**Background**

Bars and breweries need a keg coupler: the tool that joins a gas line and a beer line to a keg. This one is for kegs with the flat A-type valve, whose coupler slides on from the side. Staff change kegs many times a week, often with one hand, in cramped coolers.

**Goals**

- One movement of one hand opens gas and beer together.
- With the keg at 3 bar, connecting takes at most 120 N on the handle and releasing at most 30 N of finger force.
- It stays connected, or disconnected, until someone deliberately changes it.
- Disconnected, it shuts off the gas, keeps the beer line from draining, and slides on and off without dragging rubber over the keg.
- Worn seals can be changed with hand tools.
- Mass at most 0.7 kg.
- A flat of at least 40 × 12 mm carries the brewery's name.

**Constraints**

- Keg: flange 74.5 mm across and about 5 mm thick at the rim (to be confirmed on real kegs); valve bore 35.7 mm; fixed centre disc 19 mm. The valve must be pushed 9 to 12 mm below the flange's face. It pushes back with up to 400 N at 3 bar, and about 220 N at the usual 0.8 bar.
- Both ports are G5/8 male, and come ready to take 8 mm plastic tube without tools.
- Working pressure is 3 bar at most. The gas supply has its own relief valve.
- In every position it stays within 110 mm of the valve's axis and 150 mm above the flange's face, tubes apart.
- Wet use at 0 to 60 °C, with alkaline line cleaner. Parts that touch beer must suit food. It must survive a 1 m drop.
- 10,000 a year, at a middle price: a professional tool that is worth repairing.

---

**What pushes back**

The valve sets the loads. It pushes up with 400 N at 3 bar, and I also need a seal between coupler and keg, which I expect to take about 100 N to press down. So I design for 500 N on the part that opens the valve, the probe. Gas also lifts the probe itself, by up to 0.3 × 434 = 130 N on its 23.5 mm bore, but only once the valve is open and its own pressure load has fallen away, so I don't add that. The gas inside the seal also lifts the body: 0.3 MPa on the ring between a 41 mm seal and a 23.5 mm bore is 0.3 × 886 = 266 N. Whatever hooks under the keg's flange therefore carries at most about 770 N.

The flange enters a slot of 75 mm, which leaves 0.5 mm of play, and 5.3 mm high. A lip below it reaches 2.4 mm under the rim. The skirt covers half the circle and runs on in two straight horns past the probe's axis, so the upward pull lies inside the supported area and can't tip the foot once the lever is latched. While a hand pushes, the net pull shifts to 117 × 85 / 383 = 26 mm from the axis, beyond the 17 mm horns; the foot then tips through the slot's 0.3 mm of play, until its plate bears on the flange. Spread over the 118 mm half circle, 770 N is 6.5 N/mm. At 2.7 mm from the middle of the 2.5 mm skirt wall that bends it to about 17 MPa, against a yield of about 205 MPa, so uneven sharing is no worry.

**Pushing 500 N with one hand**

A screw would push hard enough, but at the port's pitch of 1.8 mm an 11 mm stroke takes six turns. The brief wants one movement, so I use a lever. Its hinge stands 26 mm from the probe's axis, and two round lugs in its fork push in slots in the probe's sides. The lever swings from 13.5° above level to 11° below. That gives 11.2 mm of stroke, while the lugs wander less than 1 mm along their slots.

The tip is 133.5 mm from the hinge. A hand centred 20 mm in from the tip has a ratio of 113.5 / 26.5 = 4.3, so 500 N needs 117 N before friction. A lever 11 mm shorter would save about 9 g but need 500 × 26.5 / 102.5 = 129 N, above the target. A longer one would eat into the 2 mm of reach that I leave for casting tolerance and play. At serving pressure the lever needs only 320 / 4.3 = 75 N, but the target holds at 3 bar. There 3 N is left for friction, which isn't enough, so the keg seal's ridge must be softened until friction too fits within 120 N, with its sealing tested anew.

**A latch that load can't open**

A folded trigger hangs in the hollow grip. The edge of its floor snaps under a post on the body with 2.3 mm of catch. The lever's moment, 500 × 26 N·mm, acts on the catch at 56 mm from the hinge: 232 N.

The angle of the catch face matters most. Were it level, 500 × 26 / 49.5 = 263 N would push down 4.9 mm to one side of the trigger's pin and turn the trigger outwards with 1,290 N·mm, against about 900 from its spring and friction at 0.15. It would fly open. I slope the face 16°, square to the line from the trigger's pin, and the load has almost no lever arm.

Friction then sets most of the release force. The squeeze is hardest at its start, when the floor tips against the post's outer edge, 1.3 mm behind the line from the pin. The spring's moment is about 206 N·mm there, and friction acts at 18.5 mm on the catch and 1.5 mm on the pin. With fingers 53 mm behind the pin, the squeeze is then (232 × (0.15 × 20 + 1.3) + 206) / 53 = 23 N, and (232 × (0.3 × 20 + 1.3) + 206) / 53 = 36 N if friction reaches 0.3. A trigger 13 mm shorter would save about 6 g, but with the fingers 40 mm behind the pin the worst case would be 47 N. Pressing the lever down while squeezing relieves it. That isn't enough: the post's outer edge and the floor's edge must both move 1.3 mm towards the probe, which makes the worst case (232 × 0.3 × 20 + 206) / 53 = 30 N. The load can then turn the trigger outwards with up to 232 × 2.3 = 534 N·mm, against about 900 from its spring and friction at 0.15, so the hold is to be tested too. The worst case leaves nothing over and the friction is a guess, so the squeeze is to be measured at 3 bar with the softer seal. With the lever up, the trigger's floor rests on two small teeth on the post, which hold it there.

**One probe, two fluids**

The probe ends in a bell, 32 mm outside and 22 mm inside. It enters the 35.7 mm bore, clears the 19 mm disc, and parts beer inside from gas outside. A separate gas tap would be one more thing to forget, so the probe is the gas valve too. Gas enters between two O-rings. With the lever up, both seal on full lands. With it down, a waist leads gas to four flutes under the lower ring, about 9 mm² before the ring bulges into them. Cross holes would drag their edges over the ring; the lands between flutes keep it in its groove. The rings are squeezed 13%: 1.8 mm cord in 1.565 mm of room.

From there gas passes twelve 2.5 mm holes in the probe's flange. That flange also presses the keg seal down at the end of the stroke. In the last 2.3 mm of lift the bell's rim raises the seal's inner lip, to take its bead off the keg and vent the foot.

Beer rises through the probe and lifts a 10 mm ball off a cone above a 6.5 mm throat. The ball drops back to hold the line. A duckbill valve in the gas port keeps beer out of the gas line.

**Metal, rubber and how they are made**

Aluminium would solve the mass, but alkaline cleaner attacks it. I choose stainless 304 for all the metal. Cut from solid, the body needs a block of about 93 × 80 × 98 mm, over 5 kg. At 10,000 a year I investment cast body, probe and lever, and machine only what seals, slides or mates. The castings need fillets, fairly even walls and machining stock. The probe is cast hollow, with its 15 mm upper bore cored to size.

The trigger is 1.5 mm sheet from a progressive die, so it has one thickness throughout. The two pins are cold headed and the spring is coiled. Keg seal, ball retainer and label are moulded in EPDM, nylon and soft PVC; the beer washer is cut from EPDM sheet. I buy the O-rings, the ball, the duckbill and two push-fit fittings.

Assembly starts with the O-rings in the body, then the probe from below. The fork slides on from the grip's side and the hinge pin is screwed in. Spring, trigger and trigger pin follow, then the keg seal over the bell. Ball, retainer, washer and beer fitting go on top, duckbill and gas fitting at the side, and the label last.

**Against the brief**

- One movement for both lines: met.
- Valve opening, 9 to 12 mm: met on a 5 mm flange, with 10 mm as drawn and an estimated 9.4 mm with play taken up under load. A flange thinner than 4.6 mm would use up the rest, so real flanges must be measured before the lip's height is fixed.
- Handle force, 120 N: missed at 3 bar, 117 N before friction, which takes more than the 3 N left. How soft the seal's ridge can be has to be found by trial.
- Release force, 30 N: missed at 3 bar if friction is high, 23 to 36 N; about 16 to 24 N at serving pressure. With the catch moved the worst case is 30 N, with nothing over. To be measured.
- Staying connected or disconnected: the catch is 2.3 mm deep. Its strength, and the hold of the teeth with the lever up, are to be tested.
- Gas shut off, beer line held: met in the layout; leakage to be tested at 3 bar.
- Sliding without drag: the bell clears the keg's face by 1.2 mm. The seal's lift is only a few tenths, and less with 3 bar trapped, so it is to be tested on real kegs, with the flange's 5 mm.
- Seals changed with hand tools: met. The hinge pin unscrews, the trigger pin prises out and the keg seal snaps out.
- Mass, 0.7 kg: missed, 718 g. The metal round the keg seal's groove is part of the price. The body's wall above that groove is 2.2 mm thick; at 4.2 mm it would weigh 27 g more. Another 18 g must come off the castings; where it can go without failing the drop has to be worked out.
- Name: met, 45.8 × 14.8 mm of flat.
- Ports and tube: met, G5/8 with 8 mm push-fit fittings.
- Room: met, 108 mm from the axis and 134 mm above the face at the worst positions.
- Pressure: the thinnest body wall, 1.2 mm behind the upper O-ring, sees about 3 MPa; proof test to come.
- Wet use, temperature, cleaner and food contact: materials chosen for them, to be tested. Drop: to be tested.
- Price: not costed; castings, machining and bought fittings must be priced at 10,000 a year before release.

The probe worries me most as a casting. Only 1.4 mm of wall stands between its cored bore and the lug slots, and core shift will thin that. I will section the first castings there and through the ball's seat.

The model below still has the stiffer seal, the catch 1.3 mm too far out and the 18 g too much in its castings. All three hold up its release, because each alters a tool that 10,000 couplers a year will come from.

design.py (build123d, millimetres) builds the pieces and their assembly, and ends with product, the parts list, where each made piece names the folder of its shop programs. Its other words: bodies: what moves as one, the first standing still; joins: how the copies of a body hold; joints: a tree, each at 0 in the pose drawn; after: joints that move first; holds_by: the pair that keeps a setting, or hand, or load; stops: copies that meet at the end of a range; loops: pins that close a linkage; springs: their two ends; order: each copy with the way it comes from, and how far; show: about six seconds of the product at work; stands: false if it is held, hung or bolted down; mounted: what a wall, door or bench holds; along: threaded on before the wire is fixed; part_of: the larger machine; yearly: how many are made in a year; spec: the ratings, loads, sizes and flows of such a product; turn: leaves its place by turning.

FILE: design.py
"""Sliding (A-type) keg coupler with push-fit ports for 8 mm tube, lever down."""
from math import atan2, cos, degrees, radians, sin, sqrt, tan

from build123d import *


# Ports: G5/8 (ISO 228), 14 threads an inch
PORT_D, PORT_PITCH, PORT_ROOT = 22.91, 1.814, 20.5  # male root in the middle of class A
PORT_RELIEF_D, PORT_RELIEF, PORT_CHAMFER = 20, 3, 1.3
GASKET_D, GASKET_T, GASKET_SQUEEZE = 20.4, 2, 0.3  # washer and duckbill flange
WASHER_BORE = 11

# Foot: slides over the 74.5 mm flange of an A-type keg valve (DIN 6650)
SKIRT_R, PLATE_R, FOOT_H, HORN = 40, 37.5, 13.2, 17
KEG_FACE, SLOT_R, LIP_R, LIP_T = 10, 37.5, 34.8, 4.7  # for a rim 5 thick
RAMP_L, RAMP_W = 8, 2.2  # a 45 degree bevel on each end of the lip leads the rim in
RECESS_D, RECESS_TOP, SEAL_GROOVE_D, SEAL_GROOVE_W, SEAL_GROOVE_Z = 45, 15, 48.4, 2.5, 12.5  # the keg seal's rim snaps into the groove
CHAMBER_D, CHAMBER_CONE, THROAT_D, THROAT_TOP = 44, 1.5, 33, 32.5

# Steps and neck of the body
STEP_R, STEP_Z, STEP_ROOT_Z = 24.2, 25.3, 27.5
STEP_FOOT_R, STEP_FOOT_Z = 27, 17  # the wall widens in a cone, which keeps 1.9 round the seal's groove
DRUM_R, DRUM_Z = 18.5, 39
NECK_FOOT_R, NECK_FOOT_Z, NECK_R, NECK_Z, NECK_TOP = 14, 42, 14.5, 53, 72.8
BORE_D, RING_CORD = 23.5, 1.8
RING_Z, GROOVE_D, GROOVE_W = (40, 69), 26.55, 2.4  # for O-rings AS568-021, squeezed 13 %; fitted, their bore clears the probe's thread and slots

# Gas branch; lengths run along its axis from the axis of the probe
BRANCH_Z, BRANCH_TILT = 51, 15
BRANCH_D, COLLAR_D, COLLAR_FROM, COLLAR_TO, GAS_ADAPTOR_AT = 20, 23, 27, 41.3, 41.6
GAS_BORE, GAS_BORE_FROM, GAS_HOLE = 16, 17, 6

# Hinge and latch post
HINGE_X, HINGE_Z, HINGE_D = 26, 86, 6
BOSS_D, BOSS_W, WEB_T, WEB_X = 12, 18.6, 4.5, 28
POST_OUT, POST_IN, POST_T, POST_TOP = -24.7, -14.8, 8.2, 97.5
STUB_X, STUB_Z, STUB_D, STUB_SPAN = -22, 83.7, 5.2, 13.8  # the stubs pass between the trigger's walls, 0.3 clear, and guide it
DETENT_OUT, DETENT_SLOPE, DETENT_H = -25, 42, 11  # a tooth under each stub holds the lever up by the trigger's floor

# Lever, about the hinge axis
LEVER_TILT = 11  # below level, latched
LEVER_RISE, OVERTRAVEL = 13.5, 1.2  # its stops: above level, and past the latch so that this always drops in
LEVER_L, LEVER_W, TIP_W, EYE_D = 133.5, 31, 25.5, 12.8
GRIP_TOP, ARM_TOP, LEVER_BOTTOM = 7.4, 5.6, -6
FORK_GAP, FORK_FROM, CHEEK_FROM, TAPER_TO = 24, -40, -44, -50
WINDOW_W, WINDOW_FROM = 15.6, -62
LUG_AT, LUG_D, LUG_GAP = 26.5, 11, 18.2
EYE_BOSS_D, EYE_GAP, RIB_H, RIB_GAP = 10.5, 19.2, 3, 21
ROOF_T, GRIP_WALL, POCKET_W = 2.1, 2.1, 18.2
PAD_FROM, PAD_TO, PAD_RAMP = -65, -53, 3  # the walls thicken round the trigger's pin and the window's end
BRIDGE_T, BRIDGE_FROM, BRIDGE_RAMP = 3.8, -74.5, 2  # the roof thickens there too, against a knock from the side
LABEL_L, LABEL_W, LABEL_R, LABEL_X, LABEL_T, LABEL_DOME = 49, 18, 2.5, -98, 2, 1.6
LABEL_SINK, LABEL_PLAY = 0.5, 0.5  # its recess leaves room for the mark of its gate
LIFT = LEVER_TILT + LEVER_RISE
LUG_Z = HINGE_Z - LUG_AT * sin(radians(LEVER_TILT))
stroke_at = lambda lift: HINGE_Z + LUG_AT * sin(radians(lift - LEVER_TILT)) - LUG_Z
STROKE = stroke_at(LIFT)
ROOF, BRIDGE = GRIP_TOP - ROOF_T, GRIP_TOP - BRIDGE_T

# Hinge pin
PIN_D, PIN_THREAD, PIN_PITCH = 5.92, 5, 0.8  # M5, set with thread lock
HEAD_D, HEAD_H, HEAD_GAP, KNURL_TEETH, KNURL_DEPTH, DRIVE_W, DRIVE_DEPTH = 11.4, 7, 0.2, 24, 0.3, 1.2, 1.5
PIN_L, PIN_SHOULDER = LEVER_W + HEAD_GAP, (LEVER_W + EYE_GAP) / 2 + HEAD_GAP

# Trigger, about its pivot
PIVOT_X, PIVOT_Z, PIVOT_D, PIVOT_L = -56, -2.5, 2.95, 27  # in the lever
PIVOT_HOLE, PIVOT_HOLE_L, PIVOT_EYE = 3, 28, 3.1  # drilled in the lever, punched in the trigger
PIVOT_HEAD_D, PIVOT_HEAD_H, PIVOT_HEAD_Y, PIVOT_KNURL_D, PIVOT_KNURL_L = 5.5, 1.2, 15.4, 3.1, 4  # on the far side
TRIGGER_TILT, SQUEEZE = 16, 11
SHEET, BEND_R, TRIGGER_W, TRIGGER_H = 1.5, 1.5, 17.4, 20
TAIL, TAIL_H, FRONT, NOTCH_X, NOTCH_L = -67.5, 9, 8, -15.4, 6.4
NOSE, NOSE_W, NOSE_R, LATCH_PLAY = 1, 9, 1.2, 0.05  # the floor's edge that catches under the post
TOE, HEEL = 10.5, -17  # these corners meet the bridge in the grip at rest and when squeezed
SPRING_X, SPRING_D, SPRING_WIRE, SPRING_L, SPRING_FREE, SPRING_COILS = -24.5, 8, 0.8, 27, 34, 8
DIMPLE_D, DIMPLE_H = 3, 1.5  # centres the spring
FLOOR = SHEET - TRIGGER_H

# Probe, from the rim of its bell; the bell fits the 35.7 mm bore and 19 mm disc of the keg valve, and opens it by 9.4 under load
PROBE_D, PROBE_NECK_Z, PROBE_CONE = PORT_D, 92.8, 2.5
BEER_ADAPTOR_AT = 97.5
LAND_D, LAND_TO, LAND_CONE = 23.42, 71, 1  # runs in the bore and its O-rings
BELL_D, BELL_RIM, BELL_NECK_D, BELL_BORE, BELL_DEPTH = 32, 2.5, 25, 22, 12.5
FLANGE_D, FLANGE_Z, FLANGE_T, VENTS, VENT_D, VENT_CIRCLE = 37, 13, 1.5, 12, 2.5, 29
WAIST_D, WAIST_FROM, WAIST_TO, WAIST_CONE = 21.4, 42.5, 56, 3  # stays between the O-rings, and leads the gas to the flutes
FLUTE_Z, FLUTE_BALL, FLUTE_ARC, FLUTE_DEPTH, FLUTE_ANGLE = 41, 4, 13, 1.1, 30  # four pass the gas under the lower O-ring; the lands between keep it in its groove
BEER_BORES = ((19, 73), (15, 87))  # diameter and depth: the wide one is bored, the narrow one cored to size
BORE_ROOF, BORE_ROOF_R = 1.5, 2  # the cored bore's roof rises to the throat
SEAT_HOLE, SEAT_D, SEAT_APEX, BALL_ROOM = 6.5, 12, 87.5, 15
SLOT_W, SLOT_FLATS = 11.3, 17.8
BALL_D, BALL_PLAY = 10, 0.3  # room for the wet nylon to swell
RETAINER_D, RETAINER_H, RETAINER_WALL, RETAINER_LEG = 17, 2.5, 1.4, 10  # shut in by the washer
RETAINER_PLAY, NIB_W, RETAINER_GRIP = 0.5, 3, 0.2  # on the diameter: the ring is loose in its seat, and three nibs on it grip

# Keg seal, EPDM of 70 Shore A; heights from the keg's face
SEAL_GRIP, SEAL_RIM_T = 0.4, 2.8  # over the groove's diameter and width
BEAD_D, BEAD_Z, RIDGE_D, RIDGE_Z = 41, -0.9, 35, 4.8  # corners before rounding: the bead lies on the keg, the probe's flange bears on the ridge
SEAL_BORE, SEAL_LIP_Z, SEAL_LIP_T = 28, 1.4, 2  # the bell's rim lifts this lip
SEAL_NOTCHES, SEAL_NOTCH_W, SEAL_NOTCH_D = 4, 3, 35  # let the gas past the bell's rim: fitted and lifted, they still end 0.8 outside it

# Duckbill
BILL_D, BILL_WALL, BILL_TUBE, BILL_L, BILL_LIP = 10, 1.2, 6, 16, 2.4

# Push-fit adaptor for 8 mm tube, from its mouth
HEX_AF, HEX_CORNERS, HEX_H, HEX_TURN = 28, 30.7, 14.5, 9
STEM_D, STEM_TOP, BARREL_D, BARREL_TOP, CAP_D, CAP_TOP, SEAM_D = 12.6, 17, 16, 26.3, 18, 33.3, 15.8
MOUTH_D, MOUTH_H, THREAD_TO, SOCKET, PASSAGE_D = 23.6, 1.2, 11.2, 12, 6.5  # the mouth clears the branch's collar, so the joint can be tightened further
TUBE_D, TUBE_BORE, TUBE_STOP = 8, 8.2, 16
COLLET_CAP_D, COLLET_CAP_H = 13.8, 2.4
COLLET_D, COLLET_L, COLLET_TRAVEL, COLLET_PLAY = 10, 6.5, 1, 0.1

PORT_DEPTH = SOCKET - GASKET_T + GASKET_SQUEEZE
PROBE_TOP, BRANCH_END = BEER_ADAPTOR_AT + PORT_DEPTH, GAS_ADAPTOR_AT + PORT_DEPTH
CHAMBER_TOP = FLANGE_Z + FLANGE_T + STROKE  # the probe's flange stops here
FLUTE_X, FLUTE_Y = [(LAND_D / 2 - FLUTE_DEPTH + FLUTE_BALL / 2) * f(radians(FLUTE_ANGLE)) for f in (sin, cos)]  # the ball's centre where it lies deepest
BALL_Z = SEAT_APEX + BALL_D / sqrt(2)
BALL_LIFT = PROBE_TOP - RETAINER_H - BALL_Z - BALL_D / 2

ON_BRANCH = Location((0, 0, BRANCH_Z), (0, 90 - BRANCH_TILT, 0))
ON_LEVER = Location((HINGE_X, 0, HINGE_Z), (0, -LEVER_TILT, 0))
TRIGGER_IN_LEVER = Location((PIVOT_X, 0, PIVOT_Z), (0, LEVER_TILT - TRIGGER_TILT, 0))
ON_TRIGGER = ON_LEVER * TRIGGER_IN_LEVER
ON_RAISED_TRIGGER = ON_LEVER * Rot(0, LIFT, 0) * TRIGGER_IN_LEVER
UP = (Align.CENTER, Align.CENTER, Align.MIN)
DOWN = (Align.CENTER, Align.CENTER, Align.MAX)


def outline(points):
    """A face through (x, y) corners; a third number rounds that corner."""
    with BuildSketch() as sketch:
        with BuildLine():
            Polyline(*[p[:2] for p in points], close=True)
        make_face()
        for x, y, radius in (p for p in points if len(p) == 3):
            fillet(sketch.vertices().sort_by_distance((x, y, 0))[0], radius)
    return sketch.sketch


def turned(points):
    """A solid of revolution about z through (r, z) corners."""
    with BuildPart() as part:
        with BuildSketch(Plane.XZ):
            add(outline(points))
        revolve(axis=Axis.Z)
    return part.part


def horseshoe(radius, end):
    """Half a disc that runs on straight to x = end."""
    with BuildSketch() as sketch:
        with BuildLine():
            ThreePointArc((0, radius), (-radius, 0), (0, -radius))
            Polyline((0, -radius), (end, -radius), (end, radius), (0, radius))
        make_face()
    return sketch.sketch


def port_thread(start, end):
    """(r, z) corners of a G5/8 male end: relief, thread and chamfer."""
    r = PORT_D / 2
    return [(PORT_RELIEF_D / 2, start), (PORT_RELIEF_D / 2, start + PORT_RELIEF), (r, start + PORT_RELIEF), (r, end - PORT_CHAMFER), (r - PORT_CHAMFER, end)]


def drill_point(d, to_d, z, way=1):
    """(r, z) corners where a hole ends at z in a 140 degree point and a smaller one goes on."""
    return [(d / 2, z), (to_d / 2, z + way * (d - to_d) / 2 * tan(radians(20)))]


def body_outside():
    """The body as cast, before its hollows and the threaded end of its branch."""
    foot_of_post = (ON_TRIGGER * Pos(0, 0, FLOOR + LATCH_PLAY)).position
    catch = lambda x: foot_of_post.Z + (x - foot_of_post.X) * tan(radians(TRIGGER_TILT))
    end_of_floor = (ON_RAISED_TRIGGER * Pos(trigger_wall()[-1][0], 0, -TRIGGER_H - LATCH_PLAY)).position
    detent = lambda x: end_of_floor.Z + (x - end_of_floor.X) * tan(radians(DETENT_SLOPE))
    with BuildPart() as body:
        # Foot: plate and skirt
        with BuildSketch() as plan:
            add(horseshoe(SKIRT_R, HORN))
            Circle(PLATE_R)
            fillet(plan.vertices().filter_by(lambda v: v.X > HORN - 1), 1.2)
        extrude(amount=FOOT_H)
        fillet(body.edges().group_by(Axis.Z)[-1], 1)
        fillet(body.edges().group_by(Axis.Z)[0], 0.6)
        # Steps and neck
        add(turned([(0, FOOT_H - 1), (STEP_FOOT_R + 3, FOOT_H - 1), (STEP_FOOT_R + 3, FOOT_H), (STEP_FOOT_R, FOOT_H, 2), (STEP_R, STEP_FOOT_Z, 2), (STEP_R, STEP_Z, 1.5), (DRUM_R, STEP_ROOT_Z, 2.5), (DRUM_R, DRUM_Z, 2),
                    (NECK_FOOT_R, NECK_FOOT_Z, 2), (NECK_FOOT_R, NECK_Z - 0.5, 2), (NECK_R, NECK_Z + 0.5, 2), (NECK_R, NECK_TOP, 1), (0, NECK_TOP)]))
        # Gas branch
        add(ON_BRANCH * turned([(0, 0), (BRANCH_D / 2, 0), (BRANCH_D / 2, COLLAR_FROM - 0.6, 0.8), (COLLAR_D / 2, COLLAR_FROM + 0.6, 1.2), (COLLAR_D / 2, COLLAR_TO), (0, COLLAR_TO)]))
        fillet(body.edges().filter_by(GeomType.BSPLINE).filter_by(lambda e: e.center().X > 0 and e.center().Z > FOOT_H + 1), 1.2)
        # Hinge boss on its web
        with BuildPart() as web:
            with BuildSketch(Plane.XZ):
                add(outline([(BORE_D / 2, BRANCH_Z + 8), (WEB_X, BRANCH_Z + 8), (WEB_X, NECK_TOP + 1, 10), (HINGE_X + 4, HINGE_Z), (HINGE_X - 4.5, HINGE_Z), (NECK_R + 1, NECK_TOP - 1.5, 2), (BORE_D / 2, NECK_TOP - 1.5)]))
            extrude(amount=WEB_T / 2, both=True)
            fillet(web.edges().filter_by(Plane.XZ).filter_by(Axis.Y, reverse=True).filter_by(lambda e: e.center().X > NECK_R and BRANCH_Z + 9 < e.center().Z < HINGE_Z - 1), 1.2)
        with BuildPart(Plane.XZ) as boss:
            with Locations((HINGE_X, HINGE_Z)):
                Cylinder(BOSS_D / 2, BOSS_W)
            fillet(boss.edges().filter_by(GeomType.CIRCLE), 0.8)
        # Latch post; its foot is square to the line from the trigger's pivot, so the load can't turn the trigger out
        with BuildPart() as post:
            with BuildSketch(Plane.XZ):
                add(outline([(POST_OUT, catch(POST_OUT)), (-BORE_D / 2, catch(-BORE_D / 2)), (-BORE_D / 2, NECK_TOP - 1.5), (POST_IN, NECK_TOP - 1.5), (POST_IN, POST_TOP, 2.8), (POST_OUT, POST_TOP, 2.8)]))
            extrude(amount=POST_T / 2, both=True)
            fillet(post.edges().filter_by(lambda e: abs(e.center().Y) > 1 and e.center().X < POST_IN + 0.1 and e.center().Z > NECK_Z + 8), 0.8)
        with BuildPart(Plane.XZ) as stubs:
            with Locations((STUB_X, STUB_Z)):
                Cylinder(STUB_D / 2, STUB_SPAN)
            fillet(stubs.edges().filter_by(GeomType.CIRCLE), 1)
        # Teeth: the raised trigger springs over them; a squeeze, or a firm push on the lever, takes it off again
        back = STUB_X + STUB_D / 2
        with BuildSketch(Plane.XZ):
            add(outline([(DETENT_OUT, detent(DETENT_OUT), 0.8), (back, detent(back) - DETENT_H, 0.5), (back, detent(back), 0.5)]))
        extrude(amount=STUB_SPAN / 2, both=True)
    return body.part


def make_body():
    r = BORE_D / 2
    with BuildPart() as body:
        add(body_outside())
        add(ON_BRANCH * turned([(0, COLLAR_TO), *port_thread(COLLAR_TO, BRANCH_END), (0, BRANCH_END)]))
        # Mouth for the keg's flange, and the slot above the lip
        with BuildSketch():
            add(horseshoe(LIP_R, SKIRT_R))
            with Locations((HORN, 0)):
                Rectangle(SKIRT_R, 2 * LIP_R + 4, align=(Align.MIN, Align.CENTER))
        extrude(amount=KEG_FACE, mode=Mode.SUBTRACT)
        with BuildSketch(Plane.XY.offset(LIP_T)):
            add(horseshoe(SLOT_R, SKIRT_R))
        extrude(amount=KEG_FACE - LIP_T, mode=Mode.SUBTRACT)
        with BuildPart(mode=Mode.PRIVATE) as ramp:
            with BuildSketch(Plane.YZ.rotated((0, 0, degrees(atan2(RAMP_W, RAMP_L))))):
                add(outline([(0, 0), (-LIP_T, 0), (-LIP_T, -LIP_T)]))
            extrude(amount=2 * RAMP_L)
        far = Pos(HORN - RAMP_L, LIP_R, LIP_T) * ramp.part
        add([far, far.mirror(Plane.XZ)], mode=Mode.SUBTRACT)
        # Seal recess, gas chamber and bore
        add(turned(body_hollow()), mode=Mode.SUBTRACT)
        with Locations((0, 0, SEAL_GROOVE_Z)):
            Cylinder(SEAL_GROOVE_D / 2, SEAL_GROOVE_W, mode=Mode.SUBTRACT)
        with Locations(*[(0, 0, z) for z in RING_Z]):
            Cylinder(GROOVE_D / 2, GROOVE_W, mode=Mode.SUBTRACT)
        # Room for the duckbill, and the gas inlet between the O-rings
        add(ON_BRANCH * turned([(0, 0), (GAS_HOLE / 2, 0), *drill_point(GAS_BORE, GAS_HOLE, GAS_BORE_FROM, -1)[::-1], (GAS_BORE / 2, BRANCH_END), (0, BRANCH_END)]), mode=Mode.SUBTRACT)
        with Locations(Location((HINGE_X, 0, HINGE_Z), (90, 0, 0))):
            Cylinder(HINGE_D / 2, BOSS_W, mode=Mode.SUBTRACT)
    return body.part


def body_hollow():
    """(r, z) corners of the room inside the body, from the keg's face up."""
    return [(0, KEG_FACE), (RECESS_D / 2, KEG_FACE), (RECESS_D / 2, RECESS_TOP), (CHAMBER_D / 2, RECESS_TOP), (CHAMBER_D / 2, CHAMBER_TOP - CHAMBER_CONE, 1.5),
            (FLANGE_D / 2 + 0.3, CHAMBER_TOP), (THROAT_D / 2, CHAMBER_TOP, 0.8), (THROAT_D / 2, THROAT_TOP, 2), (BORE_D / 2, THROAT_TOP + (THROAT_D - BORE_D) / 2), (BORE_D / 2, NECK_TOP), (0, NECK_TOP)]


def probe_bell():
    """(r, z) corners of the probe's outside, from the bell's rim to the top of the flange."""
    return [(BELL_D / 2, BELL_RIM, 0.5), (BELL_NECK_D / 2, BELL_RIM, 0.8), (BELL_NECK_D / 2, FLANGE_Z, 0.5), (FLANGE_D / 2, FLANGE_Z, 0.4), (FLANGE_D / 2, FLANGE_Z + FLANGE_T, 0.4)]


def probe_stem():
    """(r, z) corners of the probe's outside, from the flange up to the thread's relief."""
    r = LAND_D / 2
    return [(r, FLANGE_Z + FLANGE_T), (r, WAIST_FROM), (WAIST_D / 2, WAIST_FROM + WAIST_CONE), (WAIST_D / 2, WAIST_TO - WAIST_CONE), (r, WAIST_TO), (r, LAND_TO),
            (PROBE_D / 2, LAND_TO + LAND_CONE), (PROBE_D / 2, PROBE_NECK_Z - PROBE_CONE), (PORT_RELIEF_D / 2, PROBE_NECK_Z)]


def gas_holes():
    with BuildPart() as holes:
        with BuildSketch(Plane.XY.offset(FLANGE_Z)):
            with PolarLocations(VENT_CIRCLE / 2, VENTS):
                Circle(VENT_D / 2)
        extrude(amount=FLANGE_T)
    return holes.part


def cored_roof():
    """(r, z) corners where the cored beer bore closes in to the throat."""
    narrow, narrow_to = BEER_BORES[1]
    return [(narrow / 2, narrow_to, BORE_ROOF_R), (SEAT_HOLE / 2, narrow_to + BORE_ROOF)]


def make_probe():
    (wide, wide_to), (narrow, _) = BEER_BORES
    with BuildPart() as probe:
        add(turned([
            (BELL_BORE / 2, 0), (BELL_D / 2, 0, 0.5), *probe_bell(), *probe_stem(), *port_thread(BEER_ADAPTOR_AT - 2, PROBE_TOP)[1:],
            # Retainer's seat, ball's room and cone, beer bore
            (RETAINER_D / 2, PROBE_TOP), (RETAINER_D / 2, PROBE_TOP - RETAINER_H), (BALL_ROOM / 2, PROBE_TOP - RETAINER_H), *drill_point(SEAT_D, BALL_ROOM, SEAT_APEX + SEAT_D / 2, -1)[::-1],
            (SEAT_HOLE / 2, SEAT_APEX + SEAT_HOLE / 2), *cored_roof()[::-1], *drill_point(wide, narrow, wide_to)[::-1],
            (wide / 2, BELL_DEPTH + (BELL_BORE - wide) / 2), (BELL_BORE / 2, BELL_DEPTH)]))
        add(gas_holes(), mode=Mode.SUBTRACT)
        # Flutes, which run out on an arc at both ends
        with Locations((0, 0, FLUTE_Z)), GridLocations(2 * FLUTE_X, 2 * (FLUTE_Y + FLUTE_ARC), 2, 2):
            Torus(FLUTE_ARC, FLUTE_BALL / 2, rotation=(0, 90, 0), mode=Mode.SUBTRACT)
        # Slots for the lever's lugs
        with Locations(*[(0, side * (SLOT_FLATS + PROBE_D) / 2, LUG_Z) for side in (1, -1)]):
            Box(PROBE_D, PROBE_D, SLOT_W, mode=Mode.SUBTRACT)
    return probe.part

def both_sides(half):
    """An outline from its corners on the side y > 0."""
    return outline(half + [(p[0], -p[1], *p[2:]) for p in reversed(half)])


def grip_hollow():
    """The plan of the room for the trigger under the grip's roof."""
    side = lambda x: TIP_W / 2 - GRIP_WALL + (LEVER_W - TIP_W) / 2 * (x + LEVER_L) / (TAPER_TO + LEVER_L)
    tip, ramp = GRIP_WALL - LEVER_L, PAD_FROM - PAD_RAMP
    return both_sides([(tip, side(tip), 2), (ramp, side(ramp), 1.5), (PAD_FROM, POCKET_W / 2, 1.5), (PAD_TO, POCKET_W / 2, 1.5),
                       (PAD_TO + PAD_RAMP, FORK_GAP / 2 - 0.2, 1.5), (FORK_FROM + 1, FORK_GAP / 2 - 0.2)])

def lever_casting():
    with BuildPart() as lever:
        # Grip and fork
        with BuildSketch():
            add(both_sides([(-LEVER_L, TIP_W / 2, 4), (TAPER_TO, LEVER_W / 2, 100), (0, LEVER_W / 2)]))
        extrude(amount=GRIP_TOP, both=True)
        with BuildSketch(Plane.XZ):
            add(outline([(-LEVER_L, LEVER_BOTTOM), (0, LEVER_BOTTOM), (0, ARM_TOP), (CHEEK_FROM, GRIP_TOP, 100), (-LEVER_L, GRIP_TOP)]))
        extrude(amount=LEVER_W, both=True, mode=Mode.INTERSECT)
        rim = lever.edges().filter_by(lambda e: e.center().X < -1 and (abs(e.center().Y) > 1 or e.center().X < 1 - LEVER_L))
        fillet(rim.filter_by(lambda e: e.center().Z > ARM_TOP), 2.4)
        fillet(lever.edges().group_by(Axis.Z)[0].filter_by(lambda e: e.center().X < -1), 0.8)
        with BuildPart(Plane.XZ) as eyes:
            Cylinder(EYE_D / 2, LEVER_W)
            fillet(eyes.edges().filter_by(GeomType.CIRCLE), 1)
        with BuildSketch():
            add(both_sides([(WINDOW_FROM, WINDOW_W / 2, 2.5), (CHEEK_FROM, WINDOW_W / 2, 2), (FORK_FROM, FORK_GAP / 2, 2), (EYE_D, FORK_GAP / 2)]))
        extrude(amount=EYE_D, both=True, mode=Mode.SUBTRACT)
        with BuildPart(mode=Mode.SUBTRACT) as hollow:
            with BuildSketch(Plane.XY.offset(ROOF)):
                add(grip_hollow())
            extrude(amount=LEVER_BOTTOM - ROOF)
            with BuildSketch(Plane.XZ):
                add(outline([(BRIDGE_FROM - BRIDGE_RAMP, ROOF), (BRIDGE_FROM, BRIDGE), (0, BRIDGE), (0, ROOF)]))
            extrude(amount=LEVER_W, both=True, mode=Mode.SUBTRACT)
            fillet(hollow.edges().filter_by(lambda e: e.center().Z > BRIDGE - 0.1 and (abs(e.center().Y) > 1 or e.center().X < GRIP_WALL + 1 - LEVER_L)), 0.5)
        # Rib, lug and eye boss inside each arm
        with BuildPart(mode=Mode.PRIVATE) as inside:
            with BuildSketch(Plane.XZ.offset(FORK_GAP / 2 + 1)):
                Rectangle(-FORK_FROM - 1, RIB_H, align=(Align.MAX, Align.CENTER))
            extrude(amount=(RIB_GAP - FORK_GAP) / 2 - 1)
            for x, d, gap in ((-LUG_AT, LUG_D, LUG_GAP), (0, EYE_BOSS_D, EYE_GAP)):
                with BuildSketch(Plane.XZ.offset(FORK_GAP / 2 + 1)):
                    with Locations((x, 0)):
                        Circle(d / 2)
                extrude(amount=(gap - FORK_GAP) / 2 - 1)
        add([inside.part, inside.part.mirror(Plane.XZ)])
        # Seat and peg for the spring
        add(TRIGGER_IN_LEVER * Pos(SPRING_X, 0, FLOOR + SPRING_L) * turned([(0, -3), (2.5, -3, 0.6), (3, 0), (SPRING_D / 2 + 0.3, 0), (SPRING_D / 2 + 0.7, 2), (0, 2)]))
        # Recess for the label
        with BuildSketch(Plane.XY.offset(GRIP_TOP)):
            with Locations((LABEL_X, 0)):
                RectangleRounded(LABEL_L + 2 * LABEL_PLAY, LABEL_W + 2 * LABEL_PLAY, LABEL_R + LABEL_PLAY)
        extrude(amount=-LABEL_SINK, mode=Mode.SUBTRACT)
    return lever.part


def make_lever():
    with BuildPart() as lever:
        add(lever_casting())
        # Hinge pin: reamed in the far arm, M5 in the near one
        for d, way in ((HINGE_D, -1), (PIN_THREAD, 1)):
            with BuildSketch(Plane.XZ):
                Circle(d / 2)
            extrude(amount=way * LEVER_W, mode=Mode.SUBTRACT)
        # Trigger pin: blind on the near side
        with Locations(Location((PIVOT_X, LEVER_W / 2, PIVOT_Z), (90, 0, 0))):
            Cylinder(PIVOT_HOLE / 2, PIVOT_HOLE_L, align=UP, mode=Mode.SUBTRACT)
    return lever.part


def trigger_wall():
    """(x, z) corners of a wall of the trigger, from the bend at its tail to the bend at its front."""
    rest = TRIGGER_TILT - LEVER_TILT
    under_bridge = lambda x, angle: (BRIDGE - PIVOT_Z - x * sin(radians(angle))) / cos(radians(angle))
    front = lambda z: FRONT + (z + TRIGGER_H) * tan(radians(TRIGGER_TILT))
    bend = FLOOR + BEND_R
    return [(TAIL, bend), (TAIL, TAIL_H - TRIGGER_H, 2), (HEEL - 9, -2.8, 2), (HEEL, under_bridge(HEEL, rest - SQUEEZE), 1),
            (TOE, under_bridge(TOE, rest), 1), (front(-3), -3, 2), (front(bend), bend)]


def make_trigger():
    wall, side = trigger_wall(), TRIGGER_W / 2
    front = wall[-1][0]
    with BuildPart() as trigger:
        # Channel, cut to the outline of its walls
        with BuildSketch(Plane.YZ):
            add(outline([(-side, 10), (-side, -TRIGGER_H, BEND_R + SHEET), (side, -TRIGGER_H, BEND_R + SHEET), (side, 10),
                         (side - SHEET, 10), (side - SHEET, FLOOR, BEND_R), (SHEET - side, FLOOR, BEND_R), (SHEET - side, 10)]))
        extrude(amount=-TAIL, both=True)
        with BuildSketch(Plane.XZ):
            add(outline([(TAIL, -TRIGGER_H), *wall[1:], (front, -TRIGGER_H)]))
        extrude(amount=side, both=True, mode=Mode.INTERSECT)
        with BuildSketch(Plane.XZ):
            Circle(PIVOT_EYE / 2)
        extrude(amount=side, both=True, mode=Mode.SUBTRACT)
        # Gap for the post, and a notch through each bend
        with BuildSketch(Plane.XY.offset(-TRIGGER_H)):
            add(both_sides([(NOSE, NOSE_W / 2, NOSE_R), (front + 1, NOSE_W / 2)]))
            with Locations(*[(NOTCH_X, s * side) for s in (1, -1)]):
                Rectangle(NOTCH_L, 2 * (SHEET + BEND_R))
        extrude(amount=SHEET + BEND_R, mode=Mode.SUBTRACT)
        # Dimple for the spring
        for z, mode in ((FLOOR, Mode.ADD), (-TRIGGER_H, Mode.SUBTRACT)):
            with Locations((SPRING_X, 0, z)):
                Cone(DIMPLE_D / 2 + DIMPLE_H, DIMPLE_D / 2, DIMPLE_H, align=UP, mode=mode)
    return trigger.part


def knurl():
    """(x, y) corners of the straight knurl on the hinge pin's head."""
    return [((HEAD_D / 2 - KNURL_DEPTH * (k % 2)) * cos(radians(180 * k / KNURL_TEETH)), (HEAD_D / 2 - KNURL_DEPTH * (k % 2)) * sin(radians(180 * k / KNURL_TEETH))) for k in range(2 * KNURL_TEETH)]


def make_hinge_pin():
    """The head stands on z = 0. The shoulder seats on the near eye, so the fork isn't pinched."""
    neck = (PIN_THREAD - 0.65 * PIN_PITCH) / 2
    with BuildPart() as pin:
        add(turned([(0, -PIN_L), (PIN_THREAD / 2 - 0.3, -PIN_L), (PIN_THREAD / 2, 0.3 - PIN_L), (PIN_THREAD / 2, -PIN_SHOULDER - PIN_PITCH), (neck, -PIN_SHOULDER - PIN_PITCH),
                    (neck, -PIN_SHOULDER), (PIN_D / 2, -PIN_SHOULDER), (PIN_D / 2, 0), (0, 0)]))
        with BuildSketch():
            add(outline(knurl()))
        extrude(amount=HEAD_H)
        with Locations((0, 0, HEAD_H)):
            Box(HEAD_D, DRIVE_W, DRIVE_DEPTH, align=DOWN, mode=Mode.SUBTRACT)
    return pin.part


def make_trigger_spring():
    with BuildPart() as spring:
        Cylinder(SPRING_D / 2, SPRING_L, align=UP)
        Cylinder(SPRING_D / 2 - SPRING_WIRE, SPRING_L, align=UP, mode=Mode.SUBTRACT)
    return spring.part


def make_label():
    with BuildPart() as label:
        with BuildSketch():
            RectangleRounded(LABEL_L, LABEL_W, LABEL_R)
        extrude(amount=LABEL_T)
        fillet(label.edges().group_by(Axis.Z)[-1], LABEL_DOME)
    return label.part


def make_keg_seal():
    """A lip seal, drawn free; z = 0 is the keg's face. Its rim is fast in the body's groove, and its own spring and the gas keep the bead on the keg.
    Latched, the probe's flange bends the ridge down 1.3 with about 100 N; anything from 0.3 to 2.3 seals.
    In the last 2 mm of the lift the bell's rim raises the lip, and the bead leaves the keg: the foot vents, and slides off and on without drag."""
    r, low = (SEAL_GROOVE_D + SEAL_GRIP) / 2, SEAL_GROOVE_Z - KEG_FACE - SEAL_RIM_T / 2
    high, lip_top = low + SEAL_RIM_T, SEAL_LIP_Z + SEAL_LIP_T
    with BuildPart() as seal:
        add(turned([(SEAL_BORE / 2, SEAL_LIP_Z, 0.5), (BEAD_D / 2 - 2.5, SEAL_LIP_Z, 2), (BEAD_D / 2, BEAD_Z, 1), (RECESS_D / 2 - 0.1, low), (r, low, 0.5), (r, high, 0.5),
                    (RIDGE_D / 2 + 2, high, 2), (RIDGE_D / 2, RIDGE_Z, 0.6), (RIDGE_D / 2 - 1.3, lip_top, 0.5), (SEAL_BORE / 2, lip_top, 0.5)]))
        with BuildSketch():
            with PolarLocations(0, SEAL_NOTCHES):
                RectangleRounded(SEAL_NOTCH_D / 2, SEAL_NOTCH_W, 1, align=(Align.MIN, Align.CENTER))
        extrude(amount=RIDGE_Z, mode=Mode.SUBTRACT)
    return seal.part


def make_ball_retainer():
    r = (RETAINER_D - RETAINER_PLAY) / 2
    with BuildPart() as retainer:
        # Nibs, midway between the spokes, where the ring gives
        with BuildSketch():
            with PolarLocations(r, 3, start_angle=60):
                Rectangle(RETAINER_WALL, NIB_W)
        extrude(amount=RETAINER_H)
        add(turned([(0, 0), (r, 0), ((RETAINER_D + RETAINER_GRIP) / 2, 0.5), ((RETAINER_D + RETAINER_GRIP) / 2, RETAINER_H), (0, RETAINER_H)]), mode=Mode.INTERSECT)
        with BuildSketch():
            Circle(r)
            Circle(r - RETAINER_WALL, mode=Mode.SUBTRACT)
            with PolarLocations(0, 3):
                Rectangle(r - RETAINER_WALL / 2, RETAINER_WALL, align=(Align.MIN, Align.CENTER))
        extrude(amount=RETAINER_H)
        # Three legs guide the ball
        inner = BALL_D / 2 + BALL_PLAY
        with BuildSketch():
            with PolarLocations(inner, 3):
                Rectangle(BALL_ROOM / 2 - BALL_PLAY - inner, RETAINER_WALL, align=(Align.MIN, Align.CENTER))
        extrude(amount=-RETAINER_LEG, taper=0.6)
    return retainer.part


def make_beer_washer():
    with BuildPart() as washer:
        Cylinder(GASKET_D / 2, GASKET_T, align=UP)
        Hole(WASHER_BORE / 2)
    return washer.part


def bill(d, lip, top, tip):
    """A round tube that flattens to a lip at its lower end."""
    with BuildPart() as part:
        with BuildSketch(Plane.XZ):
            add(outline([(d / 2, top), (d / 2, -BILL_TUBE), (lip / 2, tip), (-lip / 2, tip), (-d / 2, -BILL_TUBE), (-d / 2, top)]))
        extrude(amount=d, both=True)
        Cylinder(d / 2, 4 * BILL_L, mode=Mode.INTERSECT)
    return part.part


def make_duckbill():
    """Its tip is slit with a knife, which takes nothing out: the lips lie shut until the supply parts them."""
    with BuildPart() as valve:
        Cylinder(GASKET_D / 2, GASKET_T, align=UP)
        add(bill(BILL_D, BILL_LIP, 0, -BILL_L))
        add(bill(BILL_D - 2 * BILL_WALL, 1, GASKET_T, BILL_WALL - BILL_L), mode=Mode.SUBTRACT)
    return valve.part


def make_adaptor():
    """A stock fitting, with a moulded G5/8 female thread. Its cone and two O-rings aren't drawn."""
    sleeve, cap = COLLET_D / 2 + COLLET_PLAY, COLLET_CAP_D / 2 + COLLET_PLAY
    with BuildPart() as adaptor:
        with BuildSketch():
            RegularPolygon(HEX_AF / 2, 6, major_radius=False)
            Circle(CAP_D / 2)
        extrude(amount=CAP_TOP)
        add(turned([
            (MOUTH_D / 2, 0), (HEX_CORNERS / 2 - 0.5, 0.1), (HEX_CORNERS / 2, 0.6), (HEX_CORNERS / 2, HEX_H - 1.3), (HEX_AF / 2 - 0.2, HEX_H - 0.15), (STEM_D / 2, HEX_H, 0.5),
            (STEM_D / 2, STEM_TOP), (BARREL_D / 2, STEM_TOP + 0.2, 0.6), (BARREL_D / 2, BARREL_TOP), (CAP_D / 2, BARREL_TOP + 0.2, 0.3), (CAP_D / 2, CAP_TOP, 0.8),
            # Seam of the cone ring, room for the collet, tube's stop
            (SEAM_D / 2 + 0.2, CAP_TOP), (SEAM_D / 2, CAP_TOP - 0.3), (SEAM_D / 2 - 0.2, CAP_TOP), (cap, CAP_TOP), (cap, CAP_TOP - COLLET_TRAVEL), (sleeve, CAP_TOP - COLLET_TRAVEL),
            (sleeve, CAP_TOP - COLLET_L - COLLET_TRAVEL), (TUBE_BORE / 2, CAP_TOP - COLLET_L - COLLET_TRAVEL), (TUBE_BORE / 2, TUBE_STOP), (PASSAGE_D / 2, TUBE_STOP),
            # Gasket's seat and thread
            (PASSAGE_D / 2, SOCKET), (GASKET_D / 2 + 0.4, SOCKET), (PORT_D / 2, THREAD_TO), (PORT_D / 2, MOUTH_H), (MOUTH_D / 2, MOUTH_H)]), mode=Mode.INTERSECT)
    return adaptor.part


def make_collet():
    """The fitting's moving part; z = 0 is the top of its body. Its fingers and their stainless teeth aren't drawn."""
    return turned([(TUBE_BORE / 2, -COLLET_L), (COLLET_D / 2, -COLLET_L), (COLLET_D / 2, 0), (COLLET_CAP_D / 2, 0), (COLLET_CAP_D / 2, COLLET_CAP_H, 0.6),
                   (TUBE_BORE / 2 + 0.3, COLLET_CAP_H), (TUBE_BORE / 2, COLLET_CAP_H - 0.3)])


def make_o_ring(bore, cord):
    with BuildPart() as ring:
        Torus((bore + cord) / 2, cord / 2)
    return ring.part


def make_check_ball():
    with BuildPart() as ball:
        Sphere(BALL_D / 2)
    return ball.part


def make_trigger_pin():
    """The head stands on z = 0. Only the knurl grips, in the lever's far wall; a blade under the head prises the pin out."""
    r, knurled = PIVOT_D / 2, PIVOT_KNURL_D / 2
    return turned([(0, -PIVOT_L), (r - 0.3, -PIVOT_L), (r, 0.3 - PIVOT_L), (r, -PIVOT_KNURL_L - 0.3), (knurled, -PIVOT_KNURL_L), (knurled, 0),
                   (PIVOT_HEAD_D / 2, 0), (PIVOT_HEAD_D / 2, PIVOT_HEAD_H, 0.8), (0, PIVOT_HEAD_H)])


ON_BEER_PORT = Location((0, 0, BEER_ADAPTOR_AT), (0, 0, HEX_TURN))
ON_GAS_PORT = ON_BRANCH * Pos(0, 0, GAS_ADAPTOR_AT)
PORTS = (ON_BEER_PORT, ON_GAS_PORT)

if __name__ == "__main__":
    adaptor, collet, probe_ring = make_adaptor(), make_collet(), make_o_ring(BORE_D, RING_CORD)
    assembly = Compound(children=[
        Location() * make_body(),  # Body-1
        *[Pos(0, 0, z) * probe_ring for z in RING_Z],  # Probe O-ring
        Pos(0, 0, KEG_FACE) * make_keg_seal(),  # Keg seal-1
        Location() * make_probe(),  # Probe-1
        Pos(0, 0, BALL_Z) * make_check_ball(),  # Check ball-1
        Pos(0, 0, PROBE_TOP - RETAINER_H) * make_ball_retainer(),  # Ball retainer-1
        ON_BEER_PORT * Pos(0, 0, SOCKET - GASKET_T) * make_beer_washer(),  # Beer washer-1
        ON_GAS_PORT * Pos(0, 0, SOCKET - GASKET_T) * make_duckbill(),  # Duckbill-1
        *[port * adaptor for port in PORTS],  # Adaptor
        *[port * Pos(0, 0, CAP_TOP) * collet for port in PORTS],  # Collet
        ON_LEVER * make_lever(),  # Lever-1
        ON_LEVER * Location((0, LEVER_W / 2 + HEAD_GAP, 0), (-90, 0, 80)) * make_hinge_pin(),  # Hinge pin-1
        ON_LEVER * Pos(LABEL_X, 0, GRIP_TOP - LABEL_SINK) * make_label(),  # Label-1
        ON_TRIGGER * make_trigger(),  # Trigger-1
        ON_TRIGGER * Location((0, PIVOT_HEAD_Y, 0), (-90, 0, 0)) * make_trigger_pin(),  # Trigger pin-1
        ON_TRIGGER * Pos(SPRING_X, 0, FLOOR) * make_trigger_spring(),  # Trigger spring-1
    ])


def point(place, x=0, y=0, z=0):
    return list((place * Pos(x, y, z)).position)


def way(place, x=0, y=0, z=0):
    return list((place * Pos(x, y, z)).position - place.position)


def port_threads(male, start, end):
    return [{"male": male, "d": PORT_D, "pitch": PORT_PITCH, "from": start, "to": end}]


STEEL = "stainless steel 304"  # CF8 in the castings and hard drawn in the spring
FITTING = f"push-fit drinks fitting G5/8 female, {TUBE_D} mm tube, acetal, collet with stainless teeth, two EPDM O-rings, 10 bar"
GAS_WAY = way(ON_BRANCH, z=1)
product = {
    "name": "Keg coupler, A-type, with push-fit ports",
    "yearly": 10000,
    "pieces": {
        "Body": {"folder": "body", "material": STEEL, "finish": "stainless steel", "threads": port_threads(True, point(ON_BRANCH, z=COLLAR_TO + PORT_RELIEF), point(ON_BRANCH, z=BRANCH_END))},
        "Probe": {"folder": "probe", "material": STEEL, "finish": "polished stainless steel", "threads": port_threads(True, [0, 0, BEER_ADAPTOR_AT + 1], [0, 0, PROBE_TOP])},
        "Lever": {"folder": "lever", "material": STEEL, "finish": "stainless steel", "threads": [{"male": False, "d": PIN_THREAD, "pitch": PIN_PITCH, "from": [0, -EYE_GAP / 2, 0], "to": [0, -LEVER_W / 2, 0]}]},
        "Hinge pin": {"folder": "hinge_pin", "material": STEEL, "finish": "stainless steel", "threads": [{"male": True, "d": PIN_THREAD, "pitch": PIN_PITCH, "from": [0, 0, -PIN_SHOULDER - PIN_PITCH], "to": [0, 0, -PIN_L]}]},
        "Trigger": {"folder": "trigger", "material": STEEL, "finish": "stainless steel"},
        "Trigger pin": {"folder": "trigger_pin", "material": STEEL, "finish": "stainless steel"},
        "Trigger spring": {"folder": "trigger_spring", "material": STEEL, "finish": "stainless steel"},
        "Label": {"folder": "label", "material": "PVC", "finish": "black plastic"},
        "Keg seal": {"folder": "keg_seal", "material": "rubber EPDM", "finish": "black rubber"},
        "Beer washer": {"folder": "beer_washer", "material": "rubber EPDM", "finish": "black rubber"},
        "Ball retainer": {"folder": "ball_retainer", "material": "PA6", "finish": "white plastic"},
        "Duckbill": {"bought": "duckbill check valve for a G5/8 keg coupler, food-grade silicone, knife-slit", "material": "silicone", "finish": "white rubber", "grams": 1.1},
        "Adaptor": {"bought": FITTING, "material": "acetal (POM)", "finish": "#77787a plastic", "grams": 10, "threads": port_threads(False, [0, 0, MOUTH_H], [0, 0, THREAD_TO])},
        "Collet": {"bought": FITTING, "material": "acetal (POM)", "finish": "black plastic", "grams": 0.6},
        "Probe O-ring": {"bought": f"ORING {BORE_D}x{RING_CORD}", "material": "rubber EPDM"},
        "Check ball": {"bought": f"ground nylon ball {BALL_D} mm", "material": "PA6", "finish": "white plastic", "grams": 0.6},
    },
    "bodies": {
        "frame": ["Body-1"],
        "lever": ["Lever-1", "Hinge pin-1", "Label-1", "Trigger pin-1", "Trigger spring-1"],
        "trigger": ["Trigger-1"],
        "probe": ["Probe-1", "Ball retainer-1", "Beer washer-1", "Adaptor-1"],
        "ball": ["Check ball-1"],
        "beer collet": ["Collet-1"],
        "gas collet": ["Collet-2"],
    },
    "joins": [
        ["Keg seal-1", "Body-1", "snap"], ["Ball retainer-1", "Probe-1", "press"], ["Trigger pin-1", "Lever-1", "press"], ["Label-1", "Lever-1", "glue"],
        ["Hinge pin-1", "Lever-1", "glue"],  # removable thread lock on the M5 end
    ],

    "joints": [
        {"name": "lift", "type": "hinge", "on": "frame", "moves": "lever", "at": point(ON_LEVER), "axis": [0, 1, 0], "range": [-OVERTRAVEL, LIFT],
         "after": {"squeeze": SQUEEZE}, "holds_by": ["Trigger-1", "Body-1"]},  # down under the post's foot, up on its teeth
        {"name": "squeeze", "type": "hinge", "on": "lever", "moves": "trigger", "at": point(ON_TRIGGER), "axis": [0, 1, 0], "range": [0, SQUEEZE]},
        {"name": "stroke", "type": "slide", "on": "frame", "moves": "probe", "at": [0, 0, NECK_Z], "axis": [0, 0, 1], "range": [stroke_at(-OVERTRAVEL), STROKE]},
        {"name": "check", "type": "slide", "on": "probe", "moves": "ball", "at": [0, 0, BALL_Z], "axis": [0, 0, 1], "range": [0, BALL_LIFT], "holds_by": "load"},
        *[{"name": f"{line} release", "type": "slide", "on": on, "moves": f"{line} collet", "at": point(port, z=CAP_TOP), "axis": way(port, z=-1), "range": [0, COLLET_TRAVEL], "holds_by": "load"}
          for line, on, port in (("beer", "probe", ON_BEER_PORT), ("gas", "frame", ON_GAS_PORT))],
    ],
    "loops": [{"between": ["probe", "lever"], "type": "slot", "at": point(ON_LEVER, x=-LUG_AT), "axis": [0, 1, 0], "along": [1, 0, 0]}],

    "stops": [
        {"joint": "lift", "at": -OVERTRAVEL, "between": ["Lever-1", "Body-1"]}, {"joint": "lift", "at": LIFT, "between": ["Probe-1", "Body-1"]},
        *[{"joint": "squeeze", "at": at, "between": ["Trigger-1", "Lever-1"]} for at in (0, SQUEEZE)],
        {"joint": "check", "at": 0, "between": ["Check ball-1", "Probe-1"]}, {"joint": "check", "at": BALL_LIFT, "between": ["Check ball-1", "Ball retainer-1"]},
        *[{"joint": f"{line} release", "at": COLLET_TRAVEL, "between": [f"Collet-{n}", f"Adaptor-{n}"]} for n, line in ((1, "beer"), (2, "gas"))],
    ],
    "springs": [{"copy": "Trigger spring-1", "from": ["trigger", point(ON_TRIGGER, SPRING_X, 0, FLOOR)], "to": ["lever", point(ON_TRIGGER, SPRING_X, 0, FLOOR + SPRING_L)]}],
    "order": [
        {"put": ["Body-1"]},
        {"put": ["Probe O-ring-1"], "from": [0, 0, -1], "travel": 45},
        {"put": ["Probe O-ring-2"], "from": [0, 0, 1], "travel": 35},
        {"put": ["Probe-1"], "from": [0, 0, -1], "travel": 110},
        {"put": ["Lever-1"], "turn": {"at": point(ON_LEVER, x=-LUG_AT), "axis": [0, 1, 0], "angle": LEVER_TILT}, "from": [-1, 0, 0], "travel": 80},
        {"put": ["Hinge pin-1"], "from": [0, 1, 0], "travel": 35},
        {"put": ["Trigger spring-1"], "from": way(ON_TRIGGER, z=-1), "travel": 12},
        {"put": ["Trigger-1"], "path": [[0, 0, -8], [-20, 0, -12], [-40, 0, -20]]},
        {"put": ["Trigger pin-1"], "from": [0, 1, 0], "travel": 30},
        {"put": ["Keg seal-1"], "from": [0, 0, -1], "travel": 20},
        {"put": ["Check ball-1"], "from": [0, 0, 1], "travel": 25},
        {"put": ["Ball retainer-1"], "from": [0, 0, 1], "travel": 20},
        {"put": ["Beer washer-1"], "from": [0, 0, 1], "travel": 10},
        {"put": ["Adaptor-1", "Collet-1"], "from": [0, 0, 1], "travel": 20},
        {"put": ["Duckbill-1"], "from": GAS_WAY, "travel": 20},
        {"put": ["Adaptor-2", "Collet-2"], "from": GAS_WAY, "travel": 20},
        {"put": ["Label-1"], "from": way(ON_LEVER, z=1), "travel": 10},
    ],
    "show": [
        {"move": {"squeeze": SQUEEZE}, "seconds": 0.6}, {"move": {"lift": LIFT}, "seconds": 1.2}, {"move": {"squeeze": 0}, "seconds": 0.6},
        {"move": {"squeeze": SQUEEZE}, "seconds": 0.6}, {"move": {"lift": 0}, "seconds": 1.2}, {"move": {"squeeze": 0}, "seconds": 0.4},
        {"move": {"check": BALL_LIFT}, "seconds": 0.7}, {"move": {"check": 0}, "seconds": 0.7},
    ],
    "stands": False, "mounted": ["Body-1"], "part_of": "beer keg",  # it slides onto the keg's flange, which is left out: the seal's bead hangs free
    "spec": {
        "size": [182, 80, 133], "grams": 718, "use": "held, wet", "celsius": [0, 60], "drop_mm": 1000, "mates": [["Body-1", "G5/8"], ["Probe-1", "G5/8"]],
        "work": [{"drive": "lift", "by": "hand", "out": "stroke", "travel": 10, "newtons": 400}],
        "loads": [{"on": "Probe-1", "newtons": 450, "way": [0, 0, 1], "at": [0, 0, 0]}, *[{"in": name, "bar": 3} for name in ("Body-1", "Probe-1", "Adaptor-1", "Adaptor-2")]],
        "flows": [
            {"of": "carbon dioxide", "bar": 3, "in": point(ON_GAS_PORT, z=TUBE_STOP + 1), "out": [(BELL_NECK_D + BELL_D) / 4, 0, KEG_FACE - 1], "open": {"lift": 0}, "shut": {"lift": LIFT}},
            {"of": "beer", "bar": 3, "in": [0, 0, 2], "out": point(ON_BEER_PORT, z=TUBE_STOP + 1), "open": {"check": BALL_LIFT}, "bore": 4},
            {"of": "beer", "bar": 3, "in": point(ON_BEER_PORT, z=TUBE_STOP + 1), "out": [0, 0, 2], "open": {"check": BALL_LIFT}, "shut": {"check": 0}},  # back flow, which seats the ball
        ],
    },
}
